I need a floor-standing low-voltage switchboard with withdrawable circuit breakers, for factories and big buildings whose electricians have to isolate one breaker without shutting the rest down. It takes in one 600 V, three-phase, four-wire, 60 Hz supply through a 4000 A main breaker and feeds one 2000 A outgoing breaker. The customers' networks can push 65 kA through a fault (143 kA peak). They also want at least eight spare compartments at the front for instruments and control gear. We'd build 500 line-ups a year.

It goes into indoor switchrooms at up to 40 °C, without fans, and nobody may get a finger to live parts from outside (IP20). Keep it within 2.4 m wide, 2.2 m deep and 2.7 m high over everything that sticks out with the doors shut, and within 2.2 tonnes. Cables come up through the floor at the back, all 300 mm²: twelve for each phase and the neutral coming in, six for each going out. Their lugs use the NEMA four-hole pad, 14.3 mm holes at 44.45 mm. One electrician must be able to put a breaker into connected, test or disconnected with the door shut, never while its contacts are closed, and padlock it. Disconnected means at least 25 mm of air, and with the breaker gone the live contacts must be covered. Working a breaker may not need more than 250 N by hand, or 20 N m on a tool. Breakers should last 5,000 operations, and must still clear a fault when the control supply is dead.

We have the usual switchgear builder's shop: sheet metal, welding, paint, busbar work, plating and machining. Outside suppliers do mouldings, castings, forgings, springs, sintered parts, electronics and heat treatment.

## Design

**Fitting twelve compartments into the room**

Eight spare compartments, two breakers and the control supply make eleven. A compartment must hold a breaker with its control terminals above it, which takes 559 mm of height. Four rows bring the board to 2429 mm over the vent caps; a fifth would make 2988 mm, past the 2.7 m limit. Two columns of four are too few, so there are three: two of 762 mm for the breakers and one of 559 mm without a bus, for control power and instruments.

The heavy cables could have a column of their own beside the breakers. Even at 559 mm that takes the width to about 2.66 m, so the cables go behind. From front to back I get breaker cells to 512 mm, the bus room to 928 mm and the cable room to 1829 mm, with steel between them.

**Copper**

Each phase of the main bus is two 120 x 10 mm bars with a 10 mm cooling gap: 4000/2400 = 1.67 A/mm² on the full section. Halving the density throughout would nearly double a bus that I put at about 450 kg with its supports, and break the 2.2 t limit. The risers are pairs of copper channels facing each other, about 1210 mm² for 2000 A, and air rises through the hollow between them. It enters by slots in the rear doors and leaves under the roof hoods.

At 143 kA, conductors 100 mm apart push each other with 2 x 10⁻⁷ x 143,000² / 0.1 = 41 kN per metre. Glass-polyester braces therefore hold the risers at three levels, at most 655 mm apart. The bars between the breakers and the cable lugs pass only 20 mm from the risers, so they are epoxy-coated, with bare blades and pads.

**One pole, used nine times**

A 4000 A breaker could have three large poles of its own. I put two 2000 A three-pole cases side by side on one pole shaft instead. At a pitch of 316 mm they fit the 762 mm column, and main and feeder share every pole part but the contact springs: 4,500 poles a year, enough for compression moulds. The case halves are SMC, and the contact carriers and arc chutes BMC, with draft toward the parting. Each pole has six copper fingers with silver tips. On the feeder a fault pushes each tip off with an estimated 156 N; the spring gives 160 N and the finger's own current loop about 110 N the other way.

**Closing by hand**

The closing spring goes from 1.1 to 3.58 kN over 28 mm, which stores 2.34 x 28 = 65 J. A hand on the handle, 190 mm from the shaft, moves 162 mm in the 49 degrees available. One stroke would need 65/0.162 = 400 N on average, so I use a ratchet of 18 teeth and five strokes. The shaft's peak of about 39 N m is then 205 N at the hand. The ratchet and the two cams on that shaft are 450 HB wear steel, bought hard so that their bores stay true. A flat drives them, but with retaining compound alone a hub could creep along its shaft, and 5 mm would take the pin that holds the charged spring off its latch. Steel spacers therefore fill the gaps on this shaft and on the racking gear's cross shaft, with 2 mm of play at most. A toggle held by a latch on a half-cut shaft keeps the contacts shut; the red button or a small magnetic actuator turns that shaft. A current sensor on every pole powers the trip unit, so a dead 24 V supply doesn't stop a trip.

**Moving a breaker behind a shut door**

The main has 96 sprung fingers to push onto its stabs. With 75 N on each, a 20 degree flare and friction of 0.3, entry takes about 56 N a finger, or 5.4 kN. At 250 N, a plain lever would have to sweep 5.4/0.25 x 60 mm = 1.3 m for the stroke, and a shut door leaves no room for that. An M12 screw turns a cross shaft, whose two 45 mm arms pull the breaker along its rails. Where the fingers meet the stabs, the screw carries no more than the push itself: 0.2 x 12 mm x 5.4 kN = 13 N m on the crank. The 60 mm stroke takes 39 turns.

The crank port opens only while the red button is pressed, and its slide then keeps the button in. A slotted sector lets the port shut only in the three positions. A padlock through the slide and a steel hasp keeps the crank out and the breaker tripped. On its way in, a pin under the breaker swings a lever that opens a laminate shutter over the stabs; a spring shuts it again.

A copper shoe under the breaker earths its mechanism through a jaw on the cell's floor. If it melted in a fault, the mechanism and a crank in it could turn live, so it keeps 126 mm² throughout. At 42 x 3 mm it would neck to 107 mm² at the screw that holds its tail, so it is 49 mm wide there. At its upper end the racking screw's bracket and the mechanism plate's foot leave 29 mm, where 3 mm copper would give only 80 mm². A 2 mm copper plate brazed onto it makes that 26.5 x 5 = 132 mm², and the mechanism's plates are notched to let it past.

For removal the rails run out 365 mm on track rollers, which brings the case clear of the frame for a hoist. The finger tips still reach 21 mm into the cell, so the breaker is lifted about 100 mm, over the rails' raised fronts, and then drawn forward. With 60% of a 110 kg main on one rail, all of it taken at the breaker's front roller, the front fixed roller in the rail's slot takes 650 x 352/104 = 2.2 kN. The rails are 42CrMo4, since their long slots leave two narrow legs to carry that.

**Making and building it**

The frames are of S235, mostly 3 mm, and the panels of 2 mm DC01, laser-cut, folded, welded and painted. A cell door's return flange is a separate welded angle, because no punch fits behind a closed pan. Busbars are cut, bent where needed and silvered; the earth bar and straps stay bare. The covers are moulded in flame-retardant PC-ABS. Bearings, dampers, sensors, hinges, door latches, lugs and control gear are bought.

1. Weld and paint each frame; bolt the three together.
2. Fit the stab supports from the front, and risers and stabs from behind; slide the main bus in from the right-hand end; then barriers, lugs, neutral and earth bars.
3. Fit earth jaws, terminals, cassettes and shutters from the front, then the control supply and its wiring.
4. Build the breakers on the bench: poles, case, mechanism, wiring, racking gear, covers.
5. Set the breakers in, close roofs and sides, hang the doors and test.

**Against the brief**

- Size: met. 2105 mm wide over the end bolts (limit 2400), 2429 mm high (2700), and 1954 mm deep (2200) from the rear door bolts to the hasp of a disconnected main.
- Mass: met on an estimate of 1900 kg; to be weighed. Six sling eyes share it.
- Spare compartments: met, nine. None is fitted out for another breaker.
- 4000 and 2000 A at 40 °C without fans: to be tested. I estimate 3500 W of loss.
- 65 kA: to be tested; the contact forces above are sums only.
- Cables: met, with two six-way lugs for each incoming phase and the neutral, and one for each outgoing. The bars' pads under them have four 14.3 mm holes at 44.45 mm.
- IP20: met. The rear end sheets have no openings, since 18 mm square holes there would pass a 12.5 mm probe; the vent slots are 8 mm wide and stop it.
- Isolating one breaker: met for the feeder, which racks out with the bus live. Isolating the main stops the feeder too, since it is the only supply.
- Three positions with the door shut, the bar on moving a closed breaker, and padlocking: met. The red button's 8 mm stroke turns the trip shaft about 24 degrees, and the latch lets go after 13.
- Air gap: met, 40 mm when disconnected, where 25 mm is asked. In test it is only 12 mm, with the shutter open, so test doesn't isolate. A label on the breaker's cover must say so before release; it isn't in the model yet.
- Covered contacts: met, by the shutter and its fixed panel. Once shut, it laps the panel's 42 mm slots by at least 6 mm at each side.
- Effort: 205 N and 13 N m by calculation; to be tested.
- 5,000 operations: to be tested. The closing spring reaches about 1000 MPa, so it is shot-peened chrome-silicon wire and must be pre-set.
- Tripping without control supply: provided for; to be tested.
- 500 a year: not costed. Close to 1,900 pieces in each line-up is a lot of handling.

Another weak spot: earth-fault protection is missed, since it needs a neutral sensor. Without one a small arcing earth fault can burn on untripped, so a current sensor must go round the neutral bars, between the supply's lugs and the feeder's, and feed the main's trip unit. The way of its leads from the cable room past the bus to the main's draw-out contacts, and an input for them on the trip unit, have still to be worked out.

The earth shoe is screwed to a steel foot of the mechanism's left plate, and that foot is weaker than the shoe. It has 28 x 4 = 112 mm², and steel stands only about a third of the fault current that copper does, so it is worth some 40 mm² of copper. If it melts, the mechanism and a crank in it can turn live. A copper angle of at least 126 mm² must bridge it, from the shoe to the plate's side, and its room beside the racking gear has still to be checked.

The model that follows has neither the sensor nor this angle yet; release waits for both, and for the label about the test position.

design.py (build123d, millimetres) builds the pieces and their assembly, and ends with product, the parts list, where each made piece names the folder of its shop programs. Its other words: bodies: what moves as one, the first standing still; joins: how the copies of a body hold; joints: a tree, each at 0 in the pose drawn; stops: copies that meet at the end of a range; loops: pins that close a linkage; couples: gears, screws, belts and cables; followers: pushed along until they touch; springs: their two ends; order: each copy with the way it comes from, and how far; show: about six seconds of the product at work; stands: false if it is held, hung or bolted down; mounted: what a wall, door or bench holds; yearly: how many are made in a year; spec: the ratings, loads, sizes and flows of such a product; drives: what moves each axis; tools: tool points with their payload; harnesses: wires and cables with their ends, holds and runs, cut to length. Part 1 of 7:

FILE: design.py
"""Low-voltage draw-out switchgear: three sections of four cells, a 4000 A main breaker and a 2000 A feeder."""

import math

from build123d import *


# ---- Enclosure. x runs from the left frame's side, y from the frames' front, z from the floor.
NARROW, WIDE = 559, 762
SECTIONS = [(0, NARROW), (NARROW, WIDE), (NARROW + WIDE, WIDE)]  # left edge, width
WIDTH, DEPTH, HEIGHT = NARROW + 2 * WIDE, 1829, 2337
SHEET, FRAME = 2, 3  # thicknesses, and the inside radii of their bends
M6, M8, PILOT = 6, 8, 5  # tapped holes, three pitches deep in the frame's sheet; the pilot hole of a tapping screw
PITCH = {4: 0.7, M6: 1, M8: 1.25, 14: 1.5}
CLEAR, CLEAR_M8, CLEAR_M10 = 7, 9, 11
ROUTED = 3.5  # inside corners in laminate
DECK = 50
ROOF = HEIGHT - SHEET
TOP_RAIL, RAIL_FLANGE = 70, 30
POST_TOP = ROOF - TOP_RAIL
FRONT_POST, FRONT_FLANGE = 120, 22
BUS_FRONT, BUS_STEP, BUS_BACK, BUS_FLANGE = 512, 622, 724, 52
BARRIER_Y, BARRIER_SCREWS = 928, (500, DECK + POST_TOP - 500)
POST = 50
REAR_POSTS = (1502, DEPTH - POST / 2)
FLANGE_SCREW, RAIL_SCREW = 42, 18  # from a section's side
CELL_BACK = BUS_FRONT - SHEET
RAIL_ROOM = 2  # between the top rails and their notches in the cells' back wall
PRY_FRONT, PRY_SIDE, PRY_HIGH = (30, 85), ((195, 252), (348, 405)), 7
ANCHOR, ANCHOR_X, ANCHOR_Y = 16, 60, (300, 1730)
GLAND = (90, WIDE - 90, 965, 1480)  # cable opening in the base
GLAND_SCREWS = [(x, y) for x in (GLAND[0] - 15, GLAND[1] + 15) for y in (GLAND[2] + 60, GLAND[3] - 60)]
WIREWAY, WIREWAY_Y = 86, 180
KNOCK_OUT, KNOCK_OUT_X, KNOCK_OUT_Y = 44, 58, 105  # conduit entries over and under the wireway
GAS_WAY_X, GAS_WAY_Y = 48, 410  # slots that lead air and arc gas from cell to cell up to the roof
KEEPER_Y = 29

SEAM, SEAM_SCREW = 696, 708
SIDE_ROWS = [22 + 286 * k for k in range(9)]
FRONT_ROWS = [322 + 280 * k for k in range(7)]
TIE_ROWS, REAR_TIE = (426, 1344, 2108), 1300
BASE_SCREWS = [(14, 33), (242, 33), (466, 33)]
TOP_SCREWS = [(242, 2290), (466, 2290)]
EDGE_SCREWS = (1028, 1328)
FRONT_SHEET_SCREWS = BASE_SCREWS + TOP_SCREWS + [(FRONT_POST / 2, z) for z in FRONT_ROWS]
REAR_SHEET_SCREWS = [(y, z) for y in (SEAM_SCREW, *REAR_POSTS) for z in SIDE_ROWS] + [(y, z) for y in EDGE_SCREWS for z in (SIDE_ROWS[0], SIDE_ROWS[-1])]

STRIP_BOTTOM, STRIP_TOP, STRIP_DEEP, STRIP_SCREW_X, STRIP_SCREW_Z = 2309, 2378, 35, 27, 2318
HOOD_TOP, HOOD_LIP, HOOD_FRONT = 2425, 22, 440
HOOD_SCREW_X, HOOD_SCREW_Y, VENT_SCREW_Z = 80, 675, 2400
LIFT_FOOT, LIFT_BACK, LIFT_TOP, LIFT_PLATE = 660, 712, 2423, 6
LIFT_RADIUS, LIFT_GUSSET = 8, 8
STACK, CAP = (772, 928), (748, 996)  # rear hood and its cap
FRONT_ROOF_SCREWS, REAR_ROOF_SCREWS = [300], (1060, 1740)

# ---- Cells and doors. Heights count from the foot of a cell.
CELL, FIRST_CELL = 559, 35
CELLS = {row: FIRST_CELL + CELL * k for k, row in enumerate("DCBA")}
FLOOR_LIP = 13
BEAM_Y, BEAM_HIGH = (18, 28), 40
DOOR_GAP, DOOR_FACE, DOOR_RIM, DOOR_RETURN = 3, -20, -3, 25
CELL_DOOR, TERMINAL_DOOR = (2, 444), (447, 558)
REAR_DOOR = (55, 2330)
TERMINAL_MID = sum(TERMINAL_DOOR) / 2
CROSS_BAR = (438, 455)
PIVOT_X, PIVOT_Y, HINGE, HINGE_NOTCH = 9, -12.5, 76, -14.5
HINGE_SEATS, HINGE_LUG, HINGE_PIN, KNUCKLE = (-28, 25), 10, 11, 13  # lift-off hinges with two pins
CELL_HINGES = (67, 321)
REAR_HINGE, REAR_PINS, REAR_BOLTS, DOOR_THREAD = 1190, (-890, 0, 890), (300, 895, 1490, 2085), 9
CLEAT_RAILS = {"main": REAR_BOLTS[:1], "feeder": REAR_BOLTS[:2]}
DOOR_SWING = 90 + math.degrees(math.atan2(PIVOT_Y - HINGE_NOTCH, PIVOT_X - DOOR_GAP))  # the hinge notch meets the leaf
DOOR_OPEN = 90
LATCH_X, LATCH_Z, LATCH_HOLE, LATCH_FLATS = 48, 235, 22.5, 20.2
BUMPER_X, BUMPER_Z = 16, (64, 363)
STUD_X, STUD_HOLE = 34, 10
HAT_CROWN, HAT_SCREW, HAT_BUMPER, EAR_SCREW = -15, 40, 16, 12
TAG_HOLE, TAG_EDGE = 5, 11
TAGS = {NARROW: [65 + 203 * k for k in range(3)], WIDE: [65 + 154 * k for k in range(5)]}
NAMEPLATE, NAMEPLATE_AT = (334, 75), (260, 2117)
BEZEL, BEZEL_MOUTH, BEZEL_PROUD = (336, 418), (284, 365), 8
BEZEL_LIP = (-129, 134, -179, 179)  # closes round the breaker's nose, with room for the door's swing on the right
BEZEL_SCREWS = [(u, h) for u in (-158, 0, 158) for h in (-197, 0, 197) if u or h]

# ---- Bus. Sizes at a breaker are (u, v, h): across from the middle of its face, rearward from its cover, up from the cell's floor.
BREAKER_X, CASE_PITCH = 189, 316  # the main has two three-pole cases side by side
MAIN_CELL, FEEDER_CELL = "C", "B"
POLES = (-100, 0, 100)
LOAD_H, LINE_H = 120, 240
BAR, STAB_HIGH, BUS_HIGH, BAR_RADIUS, LEAD_IN = 10, 80, 120, 15, 3  # stabs and runbacks are twice as thick
COAT_PLAY = 1.6  # in a slot, for a bar's coat of 0.3 a side and its tolerance
STAB_TIP, STAB_BOLT_Y, STAB_CRANK, STAB_RADIUS, STAB_END, RUNBACK_END = 426, 478, (535, 598), 40, 705, 1050
RISER_U, RISER_Y, RISER_WIDE, RISER_LEG, RISER_GAP, RISER_WALL = 50, 665, 40, 50, 10, 5
BRACES, BRACE, BRACE_SCREW, RISER_TOP = (600, 1225, 1880), 12, 35, 2020
RISER_FOOT = BRACES[0] - 5
BRACE_FRONT, BRACE_BACK, BRACE_LEG = RISER_Y - 72, BUS_BACK + 10, 50
BRACE_SECTION = [(BRACE_FRONT, 0), (BRACE_FRONT, -BRACE), (BUS_BACK, -BRACE), (BUS_BACK, -BRACE_LEG), (BRACE_BACK, -BRACE_LEG), (BRACE_BACK, 0)]
BOLT_PITCH, BACKING_LONG, RISER_RADIUS = 40, 70, 7.5
RISER_BOLTS = (RISER_Y - BOLT_PITCH / 2, RISER_Y + BOLT_PITCH / 2)
BUS_Y, BUS_Z, BUS_ENDS = 770, (1750, 1570, 1060), (605, 2030)  # phases A, B, C; the bus runs through the two sections with breakers
LEAVES = (BUS_Y, BUS_Y + 2 * BAR)  # a phase's two bars have a cooling gap between them
END_WEB, END_WALL, END_BACK = 76, 10, BUS_Y + 60  # supports of the main bus
RISER_HOLES = [*BUS_Z, *(CELLS[cell] + SHEET + LINE_H for cell in "ABC")]
TAP_BOLT_U, BACKING = -66, 10
STAB_WINDOW = (-135, 135, 55, 305)
SUPPORT, SUPPORT_PLATE, SUPPORT_RIB = (-148, 148, 28, 336), 8, 19
SUPPORT_SCREWS = [(u, h) for u in (-120, 120) for h in (40, 322)]
NEMA_HOLE, NEMA_PITCH = 14.3, 44.45  # NEMA pad
PAD_Y = (RUNBACK_END - 20 - NEMA_PITCH, RUNBACK_END - 20)
NEMA_PAD = [(a * NEMA_PITCH / 2, b * NEMA_PITCH / 2) for a in (1, -1) for b in (1, -1)]
NEUTRAL_Z, INSULATOR, INSULATOR_X, EARTH_Z, EARTH_BAR, EARTH_LUG = 500, 40, 100, 150, (50, 6), 30
NEUTRAL_PADS = (NARROW + 220, NARROW + 540, NARROW + WIDE + 460)
INSULATORS = [left + x for left, _ in SECTIONS[1:] for x in (INSULATOR_X, WIDE - INSULATOR_X)]
EARTH_BOLTS = [left + x for left, width in SECTIONS for x in (RAIL_SCREW, width - RAIL_SCREW)]
HATCH, HATCH_Z, HATCH_LAP = (640, 260), (1000, 1660), 24  # openings in the bus barriers, behind the joints
HATCH_SCREWS = [(a * (HATCH[0] + HATCH_LAP) / 2, b * (HATCH[1] - HATCH_LAP) / 2) for a in (1, -1) for b in (1, -1)]

# ---- Control power, in the first section beside the main breaker
CONTROL_RAIL, CONTROL_Z, CONTROL_SCREWS = (70, 445), 930, (82.5, 432.5)
FUSE_X, TRANSFORMER_X, EARTH_X, MCB_X, SUPPLY_X = 120, 210, 280, 320, 380
MODULE, MODULE_HIGH, MODULE_CLAMP, TRANSFORMER = 17.8, 90, 24, (96, 100, 105)
FEED_Z, FEED_HOLE, CONTROL_TAP_Y, CONTROL_TAP_DEEP = 780, 19, 790, 22
TAP_FUSE, FEED_TIE_Z, FEED_STANDOFF = 64, 850, 30
HEADER_TIE, HEADER_TIE_Y, WIREWAY_TIE = 130, 20, 50

# ---- Cassette
CASSETTE, CASSETTE_TOP, CASSETTE_WALL = 160, 430, 4  # half the width inside, height, thickness
CROSS_FRAME = (60, 200)
SECONDARY_H, SOCKET_SCREWS, BLADE_SCREWS = 418.5, [(-28, 388), (28, 388)], [(-40, 190), (40, 190)]
SHIELD_SCREWS, SHIELD_HIGH, SHIELD_SEAT, BLADE_NECK = [(-110, 350), (110, 350)], CELL - SHEET - CASSETTE_TOP - FRAME, 4, (0, 188)
WALL_SCREW, BONDING_SCREW, WALL_NUTS = (47, 15), (49, 262), [(77, 141), (80, 82)]  # fixings for accessories that aren't fitted
EARTH_U, SHOE_U, EARTH_WIDE, EARTH_SHOE, EARTH_LEAF, EARTH_CREST = -120, -12, 42, 3, 3, 346  # 126 mm2, for 56 kA over 0.1 s
SHOE_PLATE, SHOE_ARM = 2, (77.5, 104)  # thickness brazed onto the shoe's upper end; the arm's underside and top, between the racking screw's bracket and the left plate's foot
STRAP, STRAP_FRONT, STRAP_RADIUS, STRAP_WASHER, JAW_H = (25, 10), 416, 20, 2.5, 10.5
JAW_BOLTS, JAW_NOTCH, SHOE_SCREW = [(EARTH_U, 440), (EARTH_U, 472)], (EARTH_U - 27, EARTH_U + 22), (-112, 250)
EARTH_Y = REAR_POSTS[0] + POST / 2
STRAP_X = [left + BREAKER_X + EARTH_U for left, _ in SECTIONS[1:]]
RED_BARRIER, RED_SCREWS = (277, 497), [(310, 125), (450, 125)]
RAIL, RAIL_LOW, RAIL_TOP, RAIL_END, RAIL_TRAVEL = 6, 22, 72, 508, 365
RAIL_U = CASSETTE - 0.2 - RAIL
GUIDE_Y, GUIDE_H, GUIDE_ROLLER, SHOULDER, SHOULDER_LONG = (23, 127), 43.5, 19, 12, 6.4
RAIL_REST = 380  # from here on the floor's flanges bear the stowed rails
RAIL_HEAD, RAIL_REBATE, RAIL_RUN = 2.6, 3, 122  # the rollers' track: its width, its height and where it begins
ROLLER_GUARD, GUARD_SECTION = (125, 325), (6, 15)
SHOULDER_THREADS = {"Rail screw": 5, "Roller screw": 16, "Shutter screw": 19}
GRIP_TOP, CATCH_Y, CATCH_SCREWS, CATCH_BITE, CATCH_LIFT = 160, 20, (182, 232), 7, 9
CATCH_TONGUE, PULL_PIVOT, PULL_PIN, PULL_LOOP, PULL_SWING = 16, (24, 141), (-16, 0), (-17, -60), 90  # the rails' drop handles
LOCK_PIN, LOCK_PIN_LONG, LOCK_PIN_TIP, LOCK_PIN_AT = 10, 36, 158.5, (150, 273)  # the pin in the breaker's side that keeps the catch down
SHUTTER_Y, SHUTTER, SHUTTER_SLOT, SHUTTER_WINDOW, SHUTTER_TRAVEL = 416, 5, 42, 46, 50  # slots in the fixed panel, windows in the shutter
SHUTTER_TOP, SHUTTER_STEP, SHUTTER_LATCH, SHUTTER_LATCH_LIFT, SHUTTER_PADLOCK = 328, 320, (335, 328), 8, (392, 329)
SHUTTER_GUIDE, SHUTTER_KEEP = 56, 312  # the lower screws guide it; the upper ones only keep it upright
SHUTTER_POSTS = [(u, h) for u in (-60, 80) for h in (SHUTTER_GUIDE, SHUTTER_KEEP)]
SHUTTER_PIN, SHUTTER_SPRING_H, RAMP_PIVOT, RAMP_TIP = (72, 250), 9.5, (112, 170), 10
RAMP_SWING = math.degrees(math.atan2(SHUTTER_TRAVEL, SHUTTER_Y - SHUTTER - 1 - RAMP_PIVOT[1]))
SHUTTER_HOOK, SHUTTER_EAR, SHUTTER_WIRE, SHUTTER_THREAD, RIVET = -83, 93, 1.2, 18, 4  # edges that the spring hooks round
TERMINAL_WALL, TERMINAL_STEPS = (-161, 264), (88, 120)  # its ends; the faces of its lower and upper step
TERMINAL_ROWS, TERMINAL_WAYS, TERMINAL_PITCH = (460, 493), 32, 12
TERMINAL_SCREWS = [(-103, 539), (200, 539)]
FIRST_TERMINAL = sum(TERMINAL_WALL) / 2 - 1.5 * TERMINAL_PITCH
SECONDARIES = {"+24V": 0.1, "GND": 0.2, "ALARM": 0.1, "ZONE": 0.01, "AUX_COM": 3, "AUX_NO": 3, "AUX_NC": 3}  # nets and amps

# ---- Breaker: face and case
CONNECTED, TEST, DISCONNECTED = 58, 26, -2  # y of the cover
FACE, FACE_LOW, FACE_TOP, NOSE = 125, 36, 387, -78
FACE_MID = (FACE_LOW + FACE_TOP) / 2
COVER_WALL, COVER_SEAM, DRAFT, BLEND, FORGING_DRAFT = 3, 0.5, 0.5, 0.8, 3
INSIDE_CORNER, SHUT_OFF = 1.5, 3  # radius between moulded walls; lean of a window's edge at which cavity and core shut
CASE, CASE_EAR, CASE_LOW, EAR_LOW, CASE_TOP, CASE_WALL = 146, 157, 12, 350, 404, 8
CASE_FRONT, CASE_PARTING, CASE_BACK = 120, 195, 270
TAPPED, TAPPED_DEEP = 18, 27  # threads in the case; those that hold its halves together
CORNER_SCREWS = [(side * u, h) for side in (-1, 1) for u, h in ((133, 25), (143, 391))]
TRIP_UNIT, TRIP_SCREWS = (-119, -29, 194, 349), [(-101, 186), (-59, 186)]
HANDLE_SLOT = (-24, 4, 124, 382)
BUTTON, BUTTON_U, BUTTON_H, BUTTON_STROKE = (29, 36), (40, 95), 270, 8
FLAG_U, FLAG_H = (44, 96), 320
WINDOWS = [(u, BUTTON_H, BUTTON[0] + 0.6, BUTTON[1] + 0.6, 8.3) for u in BUTTON_U] + [(FLAG_U[0], FLAG_H, 34, 17, 8), (FLAG_U[1], FLAG_H, 28, 16, 2)]
PORT, PORT_WINDOW, PORT_TRAVEL, PORT_SCREWS = (0, 119, 47, 82), (7, 56, 50, 75), 39, [(-14, 88), (10, 88)]
PORT_SLIDE_V, PORT_KNOB, CRANK_HOLE = NOSE + 10, 13, 17
HASP, HASP_WIDE, HASP_TIP, HASP_HOLE, HASP_LUG = (44, 48), 14, NOSE - 17, 7.5, 10  # the padlock hasp's underside and top; u of the port slide's lug
TRIP_BOARD, TRIP_BOARD_V, TRIP_BOARD_SCREWS = 2.4, -62, [(-106, 336), (-42, 207)]
TRIP_BOARD_POSTS = [(-36, 322), (-50, 343), (-108, 201)]
TRIP_FACE, TRIP_BACK, TRIP_WALL, TRIP_TAB = NOSE + 1, -35, 2.5, (-109, -49)
DISPLAY, DISPLAY_AT, LAMPS = (36, 20), (-70, 324), [(u, h) for u in (-96, -38) for h in (287, 296)]
DIALS = [(-92, 262), (-92, 246), (-60, 256), (-42, 256), (-60, 238), (-42, 238), (-56, 219), (-38, 222)]
KEYS, TEST_KEY = [(-92, 277), (-55, 273), (-39, 273)], (-94, 229)
FINGER_WELL, WELL_DEEP = (HANDLE_SLOT[1] - 1, 110, 360.5, HANDLE_SLOT[3], 2), 8
INTERLOCK_H = 246
WIRE_DUCT, TIE_LUGS, TIE_POSTS = (-50, 38), [(-15, 30), (65, 30)], [(-80, 150), (-80, 330)]  # way and holds of the harness
TIE_EYE = CASE_BACK + 18
AUX_SWITCH, AUX_SCREW = (-140, -120), (-130, 273)
ESCUTCHEON, TRIP_FLAG = (11, 117, 196, 349), (-34, 375)
ROLLER, ROLLER_V, ROLLER_FLANGE, ROLLER_GROOVE = 26, (142, 248), 2.5, (10.2, 13.4)
ROLLER_H = RAIL_TOP + ROLLER / 2

# ---- Breaker: poles and mechanism, as (v, h); angles count from rearward toward up
CHAMBERS = [(-138, -56), (-44, 44), (56, 138)]
CONTACT_PIVOT, CONTACT_OPEN, CONTACT_WIPE = (222, 130), 16, 3  # the carrier leans forward when open, and rearward when shut
CONTACT_PIN, CONTACT_REST, TERMINAL_FACE = (225, 221), 10.5, 242  # the fingers' pin when shut; their lean on the carrier's ledge
CONTACTS, CONTACT_THICK, CONTACT_PITCH, CONTACT_FRONT = 6, 8, 8.3, 11
TIP, TIP_CROWN, TIP_ROCK = 3, 20, 7.5  # thickness of the tips; radius of the crowns; lean at which heel and toe both touch
TIP_RISE, TOE_RISE, TAIL, HORNS = 23, 57, 49, (79, 105)  # from the fingers' pin
CARRIER_EYE, CARRIER_PLATE, CONTACT_SPRING = (-50, 85), -30, (16, 36)  # from the pivot, with the carrier upright; a spring's diameter and length
CONTACT_HALF, CARRIER_CHEEK, CONTACT_HUB = 24.8, 8, 13
SHUNT, SHUNT_LEG, SHUNT_END, SHUNT_SEAT, SHUNT_FRONT, SHUNT_LOW = 20, 7.5, 10, 227, 157, 80  # thickness, width of a leg, length of a pressed end
TERMINAL_END, FINGER_ROOT, FINGER_TIP, FINGER, FINGER_BOLT, FINGER_LIFT, FINGER_SPRING = 352, 301, 388, 5, 340, 1.5, 7
FINGER_BOW = [(BAR + 3.5, FINGER_TIP), (BAR - 0.15, 378), (BAR + FINGER_LIFT, 360), (BAR + FINGER_LIFT, 326), (BAR - 0.05, 311), (BAR + 1, FINGER_ROOT)]
FINGER_SLOT, FINGER_SLOTS = 5, [(-21, 7), (0, 14), (21, 7)]  # height of each slot, and how near the bolt it ends
ARC_PLATE = [(-30, 0, 1), (-22, 0, 1), (0, 48, 2), (22, 0, 1), (30, 0, 1), (30, 80, 1), (-30, 80, 1)]
TERMINAL_SCREW_H, SENSOR = (56, 290), (50, 108)
CHUTE, CHUTE_HALF, CHUTE_LOW, CHUTE_SCREW_V = (150, 260), 34, 304, 137
CHUTE_CORNER, CHUTE_REBATE = 2, (78, 6)  # radius under a chute's lid; width and depth of its room in the case, at the parting
ARC_PLATES, ARC_PLATE_TOP = [163 + 7 * k for k in range(12)], CHUTE_LOW + 82
BAFFLE_PARTING = CASE_TOP - CHUTE_CORNER - 1
PLATES, PLATE, PLATE_FRONT = (10, 54, 108), 4, -53  # left faces of the mechanism's three plates
PLATE_SCREW_U, PLATE_SCREW_H = 18, (119.5, 354)
SHAFT, SHAFT_FLAT, SHAFT_CHAMFER, PIN, ROD = 20, 8.5, 0.8, 8, 10
RUN, PRESS, KNURLED = 0.1, 0.03, 0.01  # play of a pivot; interference of a pin in steel, and under a knurl in a moulding
HUB_PRESS, HUB_SLIP, HOOK_GROOVE = -0.05, 0.06, 3  # hubs at a shaft's end are pressed on; those further along slip on between spacers, and are bonded with retaining compound
SHAFT_PLAY, OUTER_PLAY = 0.25, 0.5  # of the long shafts in the mechanism's plates, and in the bearings beyond them
SPACER, LEVER_SPACERS = 26, [(61, -133.5), (69, -65.6), (6, 14.5), (43, 58.4)]  # diameter; length and left end of those on the levering shaft
POLE_SHAFT, LEVER, POLE_LINK, SPRING_LEVER = (102, 245), 35, 68, 160
CAM_SHAFT, CAM_ROLLER, CHARGED, SHUT = (-12, 175), 22, 203, 339  # turn of the cam shaft with the spring charged, and with the poles shut
DRIVE_CAM, CHARGING_CAM = (33, 48), (22, 50)  # least and greatest radius
MAIN_LINK, GUIDE_LINK = 67.5, 95
HATCHET, HATCHET_ARM, HATCHET_NOSE, BACK_OFF = (-10, 256), 32, 42, 8
TRIP_SHAFT_ANGLE = 125
CLOSE_LATCH, STOP_PIN, STOP_ANGLE = (-28, 231), 30, 165
PADDLE_TIP, PADDLE_ELBOW, PADDLE_NOSE = (-37, 272), (-40, 308), (-32.5, 317)
NEEDLES, NEEDLES_WIDE, NEEDLES_PLAY, CAM_ROLLER_WIDE = 12, 8, 0.04, 8.4  # needle bearing 8 x 12 x 8
LATCH_HORN, LATCH_FINGER, BLOCKER_REACH, BLOCKER_TAB = (6, 16, 288), (28, 212), 63.5, 24
DISCHARGE_HEAD, DISCHARGE_LEG, DISCHARGE_LOBE, DISCHARGED = (39, 213), ((62, 148), (71, 122)), (17, 27), (5.5, -11.3)  # the last: turn of the lever and of the close latch when DISCONNECTED
SECTOR, SECTOR_SLOT, SECTOR_U, PORT_BOLT = 45, (4.5, 33), -72, (-82, -64)  # radius; width and root of a slot; the port slide's bolt
FLAG_SHAFT, SPRING_ROD = (18, 300), (69, 365)
SPRING_SEAT, SPRING_BRIDGE, SPRING_U, CLOSING_SPRING = 226, 348, 80, (42.5, 7.5)
RATCHET, RATCHET_ROOT, RATCHET_TEETH, RATCHET_U, RATCHET_WIDE, HANDLE_SWING = 36, 31, 18, -5.2, 15, 49
CAM_HEAD, CAM_END, CAM_WIDE, LEVER_WIDE, HALF_SHAFT = (-14, -10.1), PLATES[2] + PLATE + 5, 8, 6, (35.5, 43.5)
CIRCLIP, CIRCLIP_GROOVE, CIRCLIP_U = 1.2, 19, PLATES[2] + PLATE + 0.2  # DIN 471, for a shaft of 20
GRIP_RIVETS, STOP_POST, STOP_NOSE = [(-67, 200), (-67, 315)], 16, (-10, -5.8)
BUFFER, BUFFER_AT = (25, 15), (40, 295)  # diameter and height; (u, h)
DAMPER, DAMPER_LONG, DAMPER_FACE, DAMPER_ROD, DAMPER_STROKE = 14, 70, 264, 5, 11  # M14 x 1.5; the last millimetre of its stroke is spare
DAMPER_U, DAMPER_AT, DAMPER_BRIDGE, DAMPER_TENON, DAMPER_NOSE, DAMPER_CROWN, DRIVE_WIDE = 70, (44, 271), 10, 20, 250, 8, 12
PAWL, PAWL_ANGLES, PAWL_LAGS = 28, (140, 260), (6.5, 1.2)  # driving and holding pawl: tooth, play behind it
PAWL_KICKED, PAWL_RESTS = -14, (0.3, 10.1)  # lift of the driving pawl with the handle at rest; of the holding pawl at work and when DISCONNECTED
PAWL_HEEL, PAWL_TAIL, PAWL_CAM = (14, 120), (30, -23), (32.3, 42, 81)  # length and angle; the cam's radius and the angles of its flanks
HOLDING_PAWL, HOLDING_EYE, PAWL_RANGES = (18, 140), 305, ((-17, 2), (-2, 13))
PAWL_SPRING, HANDLE_SPRING = ((-13, 0), (-13, -34)), ((-4, 228), (80, 295))  # eye and anchor pin
TENSION_SPRINGS = {"Opening spring": (18, 2.8), "Hatchet spring": (9, 1.2), "Latch spring": (5.5, 0.7), "Handle spring": (9, 1.2), "Pawl spring": (5, 0.5)}  # coil, wire
TRIP_SPRING, CLOSE_SPRING = ((-32, 330), (28, 330)), ((-3, 231), (-3, 291))
ACTUATOR, ACTUATOR_SCREWS, ACTUATOR_LEADS, ACTUATOR_STROKE = (23.5, -24, 313), [(-16, 305.5), (0, 320.5)], (2, 307), 8
RESET_ELBOW, RESET_FINGER, RESET_TIP, SPRING_LEVER_U, OPENING_SPRING_U = (45, 300), (49, 316.5), 10, 37, (24.1, 91)
SHAFT_BLOCK_U, SHAFT_BLOCK_FRONT, SHAFT_BLOCK_SCREW, BRACKET_U, BRACKET_SCREW = 50, 20, 24, 138, 9
CAP_SCREWS = {"Actuator screw": (4, 10), "Mechanism screw": (M6, 20), "Block screw": (M6, 50), "Case screw": (M6, 100), "Cover screw": (M6, 130)}
LEVER_SHAFT, LEVER_FLAT, LEVER_ARM, COLLAR, NUT_HALF = (64, 100), 7, 45, 10.9, 6
POSITION_PIVOT, POSITION_WINDOW, ECCENTRIC, THROW = (100, 100), (87, 65), 38, 2.7
SCREW_U, SCREW_H, SCREW_PITCH, SCREW_JOURNAL, CRANK_SQUARE, SQUARE_LONG = 37, 62, 1.75, 9.5, 9.5, 14
SCREW_ENDS, SCREW_THREAD, SCREW_BRACKET_SCREWS = (-63, 119.5), (13.1, 114.9), [(24, 47), (50, 47)]
SCREW_BRACKET, SCREW_BRACKET_FRONT, TOE_ROOM = 5, 8, 1
TENON_PLAY = 0.5  # of a bridge in the plates' slots, for the tolerance of its stock


def polar(radius, angle, centre=(0, 0)):
    return (centre[0] + radius * math.cos(math.radians(angle)), centre[1] + radius * math.sin(math.radians(angle)))


def heading(start, end):
    return math.degrees(math.atan2(end[1] - start[1], end[0] - start[0]))


def swung(point, angle, centre=(0, 0)):
    """Where a point, given from a centre, lies after a turn about it."""
    return polar(math.hypot(*point), heading((0, 0), point) + angle, centre)


def knee(a, reach_a, b, reach_b):
    """Where two links from a and b meet, to the right of the line from a to b."""
    apart = math.dist(a, b)
    return polar(reach_a, heading(a, b) - math.degrees(math.acos((reach_a**2 + apart**2 - reach_b**2) / (2 * reach_a * apart))), a)


def arm_angle(cover_y):
    """How the levering arms stand with the breaker's cover at this depth."""
    return math.degrees(math.acos(((CONNECTED + DISCONNECTED) / 2 - cover_y) / LEVER_ARM))


def nut_place(cover_y):
    return LEVER_SHAFT[0] - (LEVER_SHAFT[1] - SCREW_H) / math.tan(math.radians(arm_angle(cover_y)))


def rack_turn(start, end):
    """Degrees of the crank from one position of the breaker to another."""
    return (nut_place(end) - nut_place(start)) * 360 / SCREW_PITCH


def extra(cases):
    """A piece for two cases is longer by one case pitch."""
    return (cases - 1) * CASE_PITCH


def each_case(cases, points):
    return [(u + k * CASE_PITCH, other) for k in range(cases) for u, other in points]


def floor_screws(cases):
    return each_case(cases, [(-98, 14), (92, 14)]) + [(0, 390)]


def runback_screws(cases):
    return [(0, LOAD_H - 80), (extra(cases), LOAD_H + 80)]


def shutter_screws(cases):
    return [(u + extra(cases) * (u > 0), h) for u, h in SHUTTER_POSTS]


# The linkage, open as drawn and shut
EYE_OPEN, EYE_SHUT = (swung(CARRIER_EYE, angle, CONTACT_PIVOT) for angle in (CONTACT_OPEN, -CONTACT_WIPE))
CARRIER_PIN = swung((CONTACT_PIN[0] - CONTACT_PIVOT[0], CONTACT_PIN[1] - CONTACT_PIVOT[1]), CONTACT_WIPE)
CONTACT_SEATS = (CARRIER_PIN[0] - CONTACT_FRONT - CONTACT_SPRING[1], CARRIER_PIN[0] - CONTACT_FRONT)
TIP_CENTRE = swung((TERMINAL_FACE - TIP - TIP_CROWN - CONTACT_PIN[0], TIP_RISE), -CONTACT_REST)
LEVER_OPEN, LEVER_SHUT = (knee(POLE_SHAFT, LEVER, eye, POLE_LINK) for eye in (EYE_OPEN, EYE_SHUT))
KNEE_OPEN, KNEE_SHUT = (knee(CAM_SHAFT, DRIVE_CAM[1] + CAM_ROLLER / 2, tip, MAIN_LINK) for tip in (LEVER_OPEN, LEVER_SHUT))
HATCHET_TRIPPED, HATCHET_LATCHED = (knee(HATCHET, HATCHET_ARM, roller, GUIDE_LINK) for roller in (KNEE_OPEN, KNEE_SHUT))
POLE_SWING = heading(POLE_SHAFT, LEVER_SHUT) - heading(POLE_SHAFT, LEVER_OPEN)
HATCHET_SWING = (heading(HATCHET, HATCHET_TRIPPED) - heading(HATCHET, HATCHET_LATCHED)) % 360
TRIP_SHAFT = polar(HATCHET_NOSE + 1, TRIP_SHAFT_ANGLE, HATCHET)
FORK_Y = (CONNECTED + DISCONNECTED) / 2 + LEVER_SHAFT[0]
TRIP_BEARINGS = [u + (PLATE - NEEDLES_WIDE) / 2 for u in PLATES[:2]]

SPRING_PIN = polar(LEVER, SPRING_LEVER, POLE_SHAFT)
PAWL_TIPS = [polar(RATCHET_ROOT, angle - lag, CAM_SHAFT) for angle, lag in zip(PAWL_ANGLES, PAWL_LAGS)]
PAWL_PIVOTS = [knee(CAM_SHAFT, RATCHET + 11, PAWL_TIPS[0], PAWL), HOLDING_PAWL]
PAWL_HEADINGS = [heading(PAWL_PIVOTS[0], PAWL_TIPS[0]), 0]
PAWL_EYES = [PAWL_SPRING[0], swung(PAWL_SPRING[0], HOLDING_EYE - 180)]
PAWL_ANCHORS = [swung(PAWL_SPRING[1], PAWL_HEADINGS[0], PAWL_PIVOTS[0]), polar(math.dist(*PAWL_SPRING), HOLDING_EYE - 90, swung(PAWL_EYES[1], 0, HOLDING_PAWL))]
PAWL_KICKER = polar(PIN, 45, polar(PAWL_HEEL[0], PAWL_HEEL[1] + PAWL_HEADINGS[0] + PAWL_KICKED, PAWL_PIVOTS[0]))
NOSE_ANGLE = TRIP_SHAFT_ANGLE - 6.7 + HATCHET_SWING  # the hatchet's latching face, tripped
HATCHET_EYE = polar(31, NOSE_ANGLE - 21, HATCHET)
HANDLE_STOP = polar(46, -20, CAM_SHAFT)
BLOCKER, DISCHARGE_PIVOT = HANDLE_SPRING[1], HANDLE_STOP  # holes that the right plate has to spare


# ======== Sketches and features
# A sketch is read as (y, z) on the axis "x", as (x, z) on "y" and as (x, y) on "z".


def rect(a0, a1, b0, b1, radius=0):
    with BuildSketch() as sketch:
        with Locations(((a0 + a1) / 2, (b0 + b1) / 2)):
            if radius:
                RectangleRounded(abs(a1 - a0), abs(b1 - b0), radius)
            else:
                Rectangle(abs(a1 - a0), abs(b1 - b0))
    return sketch.sketch


def pattern(shape, centres):
    with BuildSketch() as sketch:
        with Locations(*centres):
            add(shape)
    return sketch.sketch


def rects(wide, high, centres=((0, 0),), radius=0):
    return pattern(rect(-wide / 2, wide / 2, -high / 2, high / 2, radius), centres)


def discs(diameter, centres=((0, 0),)):
    with BuildSketch() as sketch:
        with Locations(*centres):
            Circle(diameter / 2)
    return sketch.sketch


def slot(start, end, wide):
    with BuildSketch() as sketch:
        with Locations(((start[0] + end[0]) / 2, (start[1] + end[1]) / 2)):
            SlotCenterToCenter(math.dist(start, end), wide, rotation=heading(start, end))
    return sketch.sketch


def arc_slot(start, swing, wide):
    """The track of a pin that swings about the origin."""
    with BuildSketch() as sketch:
        SlotArc(Edge.make_three_point_arc(*(swung(start, swing * k / 2) for k in range(3))), wide)
    return sketch.sketch


def hexagon(flats):
    with BuildSketch() as sketch:
        RegularPolygon(flats / 2, 6, major_radius=False)
    return sketch.sketch


def outline(*corners):
    """A polygon; a corner with a third number is rounded to that radius."""
    with BuildSketch() as sketch:
        Polygon(*[corner[:2] for corner in corners], align=None)
        for a, b, radius in (corner for corner in corners if len(corner) > 2):
            fillet(sketch.vertices().sort_by_distance((a, b, 0))[0], radius)
    return sketch.sketch


def eased(sketch, radius):
    """The same outline with its inside corners rounded, as a cutter leaves them."""
    face = sketch.face()
    hollow = [corner for corner in face.vertices() if sum(face.is_inside(polar(0.1, angle, tuple(corner))) for angle in range(1, 360, 10)) > 19]
    return Sketch([face.fillet_2d(radius, hollow)])


def bent(points, thick, radius=None):
    """The section of folded sheet: the points follow one face, and the metal lies to their left."""
    radius = radius or thick
    ways = [heading(a, b) for a, b in zip(points, points[1:])]
    face, back = [points[0]], [polar(thick, ways[0] + 90, points[0])]
    for point, before, after in zip(points[1:], ways, ways[1:]):
        turn = (after - before + 180) % 360 - 180
        face.append((*point, radius + thick * (turn > 0)))
        back.append((*polar(thick / math.cos(math.radians(turn / 2)), before + turn / 2 + 90, point), radius + thick * (turn < 0)))
    return outline(*face, points[-1], polar(thick, ways[-1] + 90, points[-1]), *reversed(back))


def pad(sketch, axis, start, end, draft=0, mode=Mode.ADD, rounded=0):
    """Extrudes a sketch along an axis; with draft it narrows toward the end, whose edges may be rounded."""
    plane = {"x": Plane.YZ.offset(start), "y": Plane.XZ.offset(-start), "z": Plane.XY.offset(start)}[axis]
    solid = extrude(sketch, abs(end - start), dir=(0, 0, 1), taper=draft, mode=Mode.PRIVATE)
    if rounded:
        solid = solid.fillet(rounded, solid.edges().group_by(Axis.Z)[-1])
    if (end < start) != (axis == "y"):
        solid = mirror(solid, Plane.XY, mode=Mode.PRIVATE)
    add(plane * solid, mode=mode)


def pocket(sketch, axis, start, end, draft=0, rounded=0):
    pad(sketch, axis, start, end, draft, Mode.SUBTRACT, rounded)


def holes(diameter, centres, axis, start, end):
    pocket(discs(diameter, centres), axis, start, end)


def blind_threads(diameter, centres, axis, start, end):
    """Tapped to the end, and drilled two pitches further."""
    pitch = PITCH[diameter]
    holes(diameter, centres, axis, start, end)
    holes(round(diameter - pitch, 1), centres, axis, end, end + math.copysign(2 * pitch, end - start))


def blend(part, radius, where=None):
    """Rounds the sharp inside corners that a moulding has so far."""
    normals = {}
    for face in part.faces():
        for edge in face.edges():
            normals.setdefault(edge, []).append(face.normal_at(edge @ 0.5))
    creases = {edge: sides[0] - sides[-1] for edge, sides in normals.items()}
    hollows = [edge for edge, crease in creases.items() if crease.length > 0.5 and part.part.is_inside(edge @ 0.5 + crease * 0.05)]
    fillet([edge for edge in hollows if where is None or where(edge)], radius)


def forging(sketch, half):
    """Parted at x = 0, with draft toward both faces and round edges."""
    with BuildPart(mode=Mode.PRIVATE) as blank:
        for side in (-1, 1):
            pad(sketch, "x", 0, side * half, FORGING_DRAFT)
        fillet(blank.edges().filter_by(lambda edge: abs(edge.center().X) > half - 0.1), 2)
    add(blank.part)


def turned(*profile, mode=Mode.ADD):
    """Revolves (radius, z) points about z."""
    revolve(Plane.XZ * outline(*profile), Axis.Z, mode=mode)


def pan(a0, a1, b0, b1, axis, face, rim, thick, radius=None):
    """Sheet with four flanges and closed corners; the flanges point down from a face on "z", rearward from one on "y"."""
    deep, bend, gap = abs(rim - face), thick + (radius or thick), thick + 0.3
    with BuildPart() as folded:
        pad(bent([(a1, -deep), (a1, 0), (a0, 0), (a0, -deep)], thick, radius), "y", b0 + bend, b1 - bend)
        pad(bent([(b1, -deep), (b1, 0), (b0, 0), (b0, -deep)], thick, radius), "x", a0 + bend, a1 - bend)
        for a in (a0, a1 - thick):
            pad(rect(a, a + thick, b0 + gap, b1 - gap), "z", -deep, -bend)
        for b in (b0, b1 - thick):
            pad(rect(a0 + gap, a1 - gap, b, b + thick), "z", -deep, -bend)
        pocket(rects(2 * bend + 1, 2 * bend + 1, [(a, b) for a in (a0, a1) for b in (b0, b1)]), "z", -bend - 0.5, 0)  # corner reliefs
    add((Plane.XY.offset(face) if axis == "z" else Plane.XZ.offset(-face)) * folded.part)


def row(middle, span, pitch):
    """As many places at this pitch as fit into the span."""
    count = int(span // pitch) + 1
    return [middle + pitch * (k - (count - 1) / 2) for k in range(count)]


def both(width, inset, others):
    """Places at the same distance from the two sides of a section."""
    return [(x, other) for x in (inset, width - inset) for other in others]


def mirrored(piece):
    with BuildPart() as part:
        add(mirror(piece, Plane.YZ, mode=Mode.PRIVATE))
    return part.part


# ======== Standard parts


def shank(diameter, length):
    turned((0, 0), (diameter / 2, 0), (diameter / 2, 0.6 - length), (diameter / 2 - 0.6, -length), (0, -length))


def hex_head(flats, high):
    corner = flats / math.sqrt(3) + 0.1
    pad(hexagon(flats), "z", 0, high)
    turned((0, 0), (corner, 0), (corner, high - flats / 16), (flats / 2 - 0.1, high), (0, high), mode=Mode.INTERSECT)


def hex_bolt(diameter, length, flats, high, flange=0, flange_high=0):
    with BuildPart() as part:
        hex_head(flats, high)
        if flange:
            pad(discs(flange), "z", 0, flange_high)
        shank(diameter, length)
    return part.part


def hex_nut(diameter, flats, high):
    with BuildPart() as part:
        hex_head(flats, high)
        pocket(discs(diameter), "z", 0, high)
    return part.part


def cap_screw(diameter, length):
    head, key = {4: (7, 3), 6: (10, 5), 8: (13, 6)}[diameter]
    with BuildPart() as part:
        pad(discs(head), "z", 0, diameter)
        pocket(hexagon(key), "z", 0.45 * diameter, diameter)
        shank(diameter, length)
    return part.part


def tapping_screw(diameter, length):
    r, high = diameter / 2, 0.83 * diameter
    with BuildPart() as part:
        turned((0, high), (1.25 * r, high), (1.9 * r, 0.58 * high), (1.9 * r, 0), (r, 0), (r, 0.8 * diameter - length), (0.2 * r, -length), (0, -length))
        pocket(rects(diameter, 0.8) + rects(0.8, diameter), "z", high / 2, high)
    return part.part


def dowel(diameter, length):
    r, lead = diameter / 2, diameter / 10
    with BuildPart() as part:
        turned((0, 0), (r - lead, 0), (r, lead), (r, length - lead), (r - lead, length), (0, length))
    return part.part


def rivet(diameter, grip):
    r, head, high = diameter / 2, 0.875 * diameter, 0.6 * diameter
    ball = (head**2 + high**2) / (2 * high)
    with BuildPart() as part:
        with BuildSketch(Plane.XZ):
            with BuildLine():
                RadiusArc((0, high), (head, 0), ball)
                Polyline((head, 0), (r, 0), (r, -grip), (head, -grip))
                RadiusArc((head, -grip), (0, -grip - high), ball)
                Line((0, -grip - high), (0, high))
            make_face()
        revolve(axis=Axis.Z)
    return part.part


def coil(outer, wire, length):
    """A coil spring at its fitted length, without its hooks."""
    with BuildPart() as part:
        pad(discs(outer) - discs(outer - 2 * wire), "z", 0, length)
    return part.part


def make_frame_screw():
    return hex_bolt(6, 12, 8, 5.5, 13, 1.2)


def make_sheet_screw():
    return hex_bolt(6.3, 16, 10, 5.9, 13.5, 1)


def make_floor_screw():
    """Its head is low, for the earth shoe to pass."""
    with BuildPart() as part:
        pad(discs(13.5), "z", 0, 3, rounded=1)
        shank(6.3, 16)
        pocket(hexagon(4), "z", 0.5, 3)
    return part.part


def make_large_frame_screw():
    return hex_bolt(8, 16, 10, 7.5, 17, 1.6)


def make_long_frame_screw():
    return hex_bolt(8, 30, 10, 7.5, 17, 1.6)


def make_tie_bolt():
    return hex_bolt(10, 20, 16, 6.4)


def make_tie_nut():
    return hex_nut(10, 16, 8.4)


def make_weld_nut():
    return hex_nut(M8, 14, 6.5)


def make_end_bolt():
    """Its captive washer lies on the end sheet."""
    return hex_bolt(10, 17.5, 16, 8.9, 30, 2.5)


# ======== Frames


def knock_out(width):
    """A disc that hangs by two bridges."""
    return Pos(width - KNOCK_OUT_X, KNOCK_OUT_Y) * (discs(KNOCK_OUT) - discs(KNOCK_OUT - 8) - rects(3, 2 * KNOCK_OUT))


def gas_way(width):
    return rects(50, 8, [(width - GAS_WAY_X, y) for y in row(GAS_WAY_Y, 150, 16)])


def base(width):
    with BuildPart() as part:
        pan(0, width, 0, DEPTH, "z", DECK, 0, FRAME)
        for x0, x1 in (PRY_FRONT, [width - x for x in PRY_FRONT]):
            pocket(rect(x0, x1, 0, PRY_HIGH), "y", 0, DEPTH)
        for y0, y1 in PRY_SIDE:
            pocket(rect(y0, y1, 0, PRY_HIGH), "x", 0, width)
        holes(M6, [(y, z) for y, z in BASE_SCREWS + REAR_SHEET_SCREWS if z < DECK], "x", 0, width)
        holes(ANCHOR, both(width, ANCHOR_X, ANCHOR_Y), "z", 0, DECK)
        pocket(knock_out(width) + gas_way(width), "z", 0, DECK)
        if width == WIDE:
            pocket(rect(*GLAND, 10), "z", 0, DECK)
            holes(M6, GLAND_SCREWS, "z", 0, DECK)
    return part.part


def make_base_narrow():
    return base(NARROW)


def make_base_wide():
    return base(WIDE)


def make_gland_plate():
    # Aluminium, so that no steel rings a single cable; drilled on site
    with BuildPart() as part:
        pad(rect(GLAND[0] - 28, GLAND[1] + 28, GLAND[2] - 20, GLAND[3] + 20, 5), "z", 0, FRAME)
        holes(CLEAR, GLAND_SCREWS, "z", 0, FRAME)
    return part.part


def channel(web, flange):
    return bent([(flange, web / 2), (0, web / 2), (0, -web / 2), (flange, -web / 2)], FRAME)


def footed_post(web, flange):
    """A channel whose web is folded in to stand on the base."""
    bend = 2 * FRAME
    pad(channel(web, flange), "z", DECK, POST_TOP)
    pocket(rect(0, bend, DECK, DECK + bend), "y", -web / 2, web / 2)
    pad(bent([(0, DECK + 2 * bend), (0, DECK), (FRONT_FLANGE, DECK)], FRAME), "y", bend - web / 2, web / 2 - bend)


def make_front_post():
    with BuildPart() as part:
        footed_post(FRONT_POST, FRONT_FLANGE)
        holes(M6, [(0, z) for z in FRONT_ROWS], "x", 0, FRAME)
        holes(CLEAR_M10, [(0, z) for z in TIE_ROWS], "x", 0, FRAME)
    return part.part


def make_bus_post_left():
    with BuildPart() as part:
        pad(Pos(0, (BUS_FRONT + BUS_BACK) / 2) * channel(BUS_BACK - BUS_FRONT, BUS_FLANGE), "z", DECK, HOOD_TOP)
        pocket(rect(BUS_STEP, BUS_BACK, ROOF, HOOD_TOP), "x", 0, BUS_FLANGE)
        pocket(rects(2 * SHEET, 2 * SHEET, [(BUS_STEP, HOOD_TOP)]), "x", 0, FRAME)  # room for the hood's bend
        holes(M6, [(SEAM_SCREW, z) for z in SIDE_ROWS[1:]], "x", 0, FRAME)
        holes(M6, [(RAIL_SCREW, VENT_SCREW_Z)], "y", BUS_FRONT, BUS_FRONT + FRAME)
        holes(M8, [(FLANGE_SCREW, z - BRACE_SCREW) for z in BRACES], "y", BUS_BACK - FRAME, BUS_BACK)
        holes(CLEAR, [(FLANGE_SCREW, FEED_TIE_Z)], "y", BUS_BACK - FRAME, BUS_BACK)
    return part.part


def make_bus_post_right():
    return mirrored(make_bus_post_left())


def make_barrier_post():
    half = (POST_TOP - DECK) / 2
    with BuildPart() as part:
        pad(bent([(RAIL_FLANGE, 0), (0, 0), (0, -POST)], FRAME), "z", 2 * FRAME - half, half - 2 * FRAME)
        pad(channel(2 * half, RAIL_FLANGE), "y", -POST, -2 * FRAME)  # a foot at each end
        holes(M6, [(RAIL_SCREW, z - DECK - half) for z in BARRIER_SCREWS], "y", -FRAME, 0)
    return part.part

def make_rear_post():
    with BuildPart() as part:
        footed_post(POST, RAIL_FLANGE)
        holes(M6, [(0, z) for z in SIDE_ROWS[1:-1]], "x", 0, FRAME)
        holes(CLEAR_M10, [(0, REAR_TIE)], "x", 0, FRAME)
        holes(M8, [(RAIL_SCREW, z) for z in (EARTH_Z, *REAR_BOLTS)], "y", -POST / 2, POST / 2)
    return part.part


def top_rail(front, back, side_screws, roof_screws):
    """Serves both sides: turned over, it has the same holes."""
    with BuildPart() as part:
        pad(channel(TOP_RAIL, RAIL_FLANGE), "y", front, back)
        holes(M6, [(y, up * (z - ROOF + TOP_RAIL / 2)) for y, z in side_screws if z > POST_TOP and y > front for up in (1, -1)], "x", 0, FRAME)
        holes(M6, [(RAIL_SCREW, y) for y in roof_screws], "z", -TOP_RAIL / 2, TOP_RAIL / 2)
    return part.part


def make_front_top_rail():
    return top_rail(RAIL_FLANGE, BUS_FRONT, TOP_SCREWS, FRONT_ROOF_SCREWS)


def make_rear_top_rail():
    return top_rail(BUS_BACK, DEPTH, REAR_SHEET_SCREWS, REAR_ROOF_SCREWS)


def strip_screws(width):
    return (STRIP_SCREW_X, width / 2, width - STRIP_SCREW_X)


def header_ties(width):
    return (HEADER_TIE, width / 2, width - HEADER_TIE)


def front_header(width):
    """The headers line up as a duct for the control bus."""
    with BuildPart() as part:
        pad(Pos(0, ROOF - TOP_RAIL / 2) * channel(TOP_RAIL, RAIL_FLANGE), "x", 0, width)
        holes(M8, [(x, STRIP_SCREW_Z) for x in strip_screws(width)], "y", 0, FRAME)
        pocket(rects(10, 4, [(x, HEADER_TIE_Y) for x in header_ties(width)]), "z", POST_TOP, POST_TOP + FRAME)
    return part.part


def make_front_header_narrow():
    return front_header(NARROW)


def make_front_header_wide():
    return front_header(WIDE)


def rear_header(width):
    with BuildPart() as part:
        pad(Pos(0, ROOF - TOP_RAIL / 2) * channel(TOP_RAIL, RAIL_FLANGE), "x", RAIL_FLANGE, width - RAIL_FLANGE)
    return part.part


def make_rear_header_narrow():
    return rear_header(NARROW)


def make_rear_header_wide():
    return rear_header(WIDE)


def lifting_angle(width):
    with BuildPart() as part:
        pad(bent([(LIFT_FOOT, ROOF), (LIFT_BACK, ROOF), (LIFT_BACK, LIFT_TOP)], LIFT_PLATE, LIFT_RADIUS), "x", 0, width)
        pocket(pattern(slot((-6, 0), (6, 0), 32), both(width, 130, [LIFT_TOP - 38])), "y", LIFT_BACK - LIFT_PLATE, LIFT_BACK)  # sling eyes
        holes(M6, both(width, HOOD_SCREW_X, [HOOD_SCREW_Y]), "z", ROOF, ROOF + LIFT_PLATE)
    return part.part


def make_lifting_angle_narrow():
    return lifting_angle(NARROW)


def make_lifting_angle_wide():
    return lifting_angle(WIDE)


def make_lifting_gusset():
    # Leads a sling's pull from the lifting angle into the bus post's web
    with BuildPart() as part:
        pad(rect(LIFT_FOOT, LIFT_BACK - 2, ROOF - 10, ROOF + 4) + rect(LIFT_FOOT - 20, BUS_BACK - 2 * FRAME, ROOF - 120, ROOF - 1) - rect(0, LIFT_BACK, ROOF, LIFT_TOP, LIFT_PLATE + LIFT_RADIUS), "x", 0, LIFT_GUSSET)
        holes(10, [(SEAM_SCREW, SIDE_ROWS[-1])], "x", 0, LIFT_GUSSET)  # clears an end sheet's screw
    return part.part


def make_floor_beam():
    # Carries the front edge of a breaker's floor
    (front, back), high = BEAM_Y, BEAM_HIGH
    with BuildPart() as part:
        pad(rect(front, back, -high, 0), "x", FRAME, WIDE - FRAME)
    return part.part


def make_cleat_rail():
    # The power cables are cleated to it, against their weight and a fault's whip
    with BuildPart() as part:
        pad(channel(TOP_RAIL, POST), "x", RAIL_FLANGE + 2, WIDE - RAIL_FLANGE - 2)
        pad(rect(2 * FRAME, WIDE - 2 * FRAME, -25, 25, 3), "y", 0, FRAME)
        holes(CLEAR_M8, both(WIDE, RAIL_SCREW, [0]), "y", 0, FRAME)
        pocket(pattern(slot((-8, 0), (8, 0), CLEAR_M10), [(x, 0) for x in row(WIDE / 2, WIDE - 130, 50)]), "y", 0, FRAME)
    return part.part


def make_side_barrier():
    with BuildPart() as part:
        pad(rect(FRONT_POST, CELL_BACK, DECK, POST_TOP), "x", 0, SHEET)
    return part.part


def strap_slot(cell):
    return rects(STRAP[0] + 2, STRAP[1] + 2, [(BREAKER_X + EARTH_U, CELLS[cell] + SHEET + JAW_H)], 1)


def cell_back(width, cell=None, cases=0):
    # The wall between the cells and the bus
    with BuildPart() as part:
        pad(rect(2 * FRAME, width - 2 * FRAME, DECK, ROOF), "y", 0, SHEET)
        pocket(rects(2 * (RAIL_FLANGE + RAIL_ROOM), 2 * (TOP_RAIL + RAIL_ROOM), both(width, 0, [ROOF])), "y", 0, SHEET)
        for k in range(cases):
            origin = Pos(BREAKER_X + k * CASE_PITCH, CELLS[cell] + SHEET)
            pocket(origin * rect(*STAB_WINDOW, 10), "y", 0, SHEET)
            pocket(origin * discs(PILOT, SUPPORT_SCREWS), "y", 0, SHEET)
        if cases:
            pocket(strap_slot(cell), "y", 0, SHEET)
    return part.part


def make_cell_back_narrow():
    with BuildPart() as part:
        add(cell_back(NARROW))
        pocket(discs(4, [(x, CONTROL_Z) for x in CONTROL_SCREWS]) + discs(FEED_HOLE, [(FUSE_X, FEED_Z)]), "y", 0, SHEET)
    return part.part


def make_cell_back_main():
    return cell_back(WIDE, MAIN_CELL, 2)


def make_cell_back_feeder():
    return cell_back(WIDE, FEEDER_CELL, 1)


def cell_floor(width):
    edge, low = 2 * FRAME + SHEET, SHEET - FLOOR_LIP
    with BuildPart() as part:
        pad(bent([(CELL_BACK, low), (CELL_BACK, SHEET), (0, SHEET), (0, low)], SHEET), "x", edge, width - edge)
        pocket(rects(2 * FRONT_FLANGE, 2 * FRONT_POST, both(width, 0, [0])), "z", low, SHEET)
        pocket(rect(width - WIREWAY, width, FRONT_FLANGE, WIREWAY_Y + SHEET) + gas_way(width), "z", low, SHEET)
        if width == WIDE:
            holes(PILOT, [(BREAKER_X + u, y) for u, y in [*floor_screws(2), *each_case(2, SHIELD_SCREWS)]], "z", 0, SHEET)
            holes(CLEAR_M10, [(BREAKER_X + u, y) for u, y in [*JAW_BOLTS, RAMP_PIVOT]], "z", 0, SHEET)
    return part.part


def make_cell_floor_narrow():
    return cell_floor(NARROW)


def make_cell_floor_wide():
    return cell_floor(WIDE)


def cross_bar(width):
    """Parts a cell from its terminal room; the right ear takes the terminal door's stud."""
    (low, high), left, right, top = CROSS_BAR, 46, width - 46, CELL + SHEET - FLOOR_LIP
    with BuildPart() as part:
        pad(rect(FRONT_FLANGE, width - FRONT_FLANGE, low, top) - rect(left, right, high - 2 * SHEET, top), "y", 0, SHEET)
        pad(bent([(20, high), (0, high), (0, low)], SHEET), "x", left + SHEET, right - SHEET)
        pocket(Pos(width - STUD_X, TERMINAL_MID) * slot((-4, 0), (4, 0), 6), "y", 0, SHEET)
        holes(PILOT, both(width, STUD_X, [TERMINAL_MID - HAT_SCREW, TERMINAL_MID + HAT_SCREW]), "y", 0, SHEET)
        holes(PILOT, [(STUD_X, TERMINAL_MID + up * EAR_SCREW) for up in (-1, 1)], "y", 0, SHEET)
    return part.part


def make_cross_bar_narrow():
    return cross_bar(NARROW)


def make_cross_bar_wide():
    return cross_bar(WIDE)


def make_latch_keeper():
    with BuildPart() as part:
        pad(rect(-24, -FRAME, DECK + 10, POST_TOP - 10), "y", KEEPER_Y, KEEPER_Y + FRAME)
    return part.part


def wireway_ties():
    return row(HEIGHT / 2, 2000, CELL / 3)


def make_wireway():
    # The duct in the right front corner, with pairs of slots for wire ties
    back = WIREWAY_Y + SHEET
    with BuildPart() as part:
        pad(bent([(-2 * FRAME - SHEET, back), (-WIREWAY, back), (-WIREWAY, back - 40)], SHEET), "z", DECK, POST_TOP - 5)
        pocket(rects(4, 10, [(x - WIREWAY_TIE, z) for x in (-5, 5) for z in wireway_ties()]), "y", WIREWAY_Y, back)
    return part.part
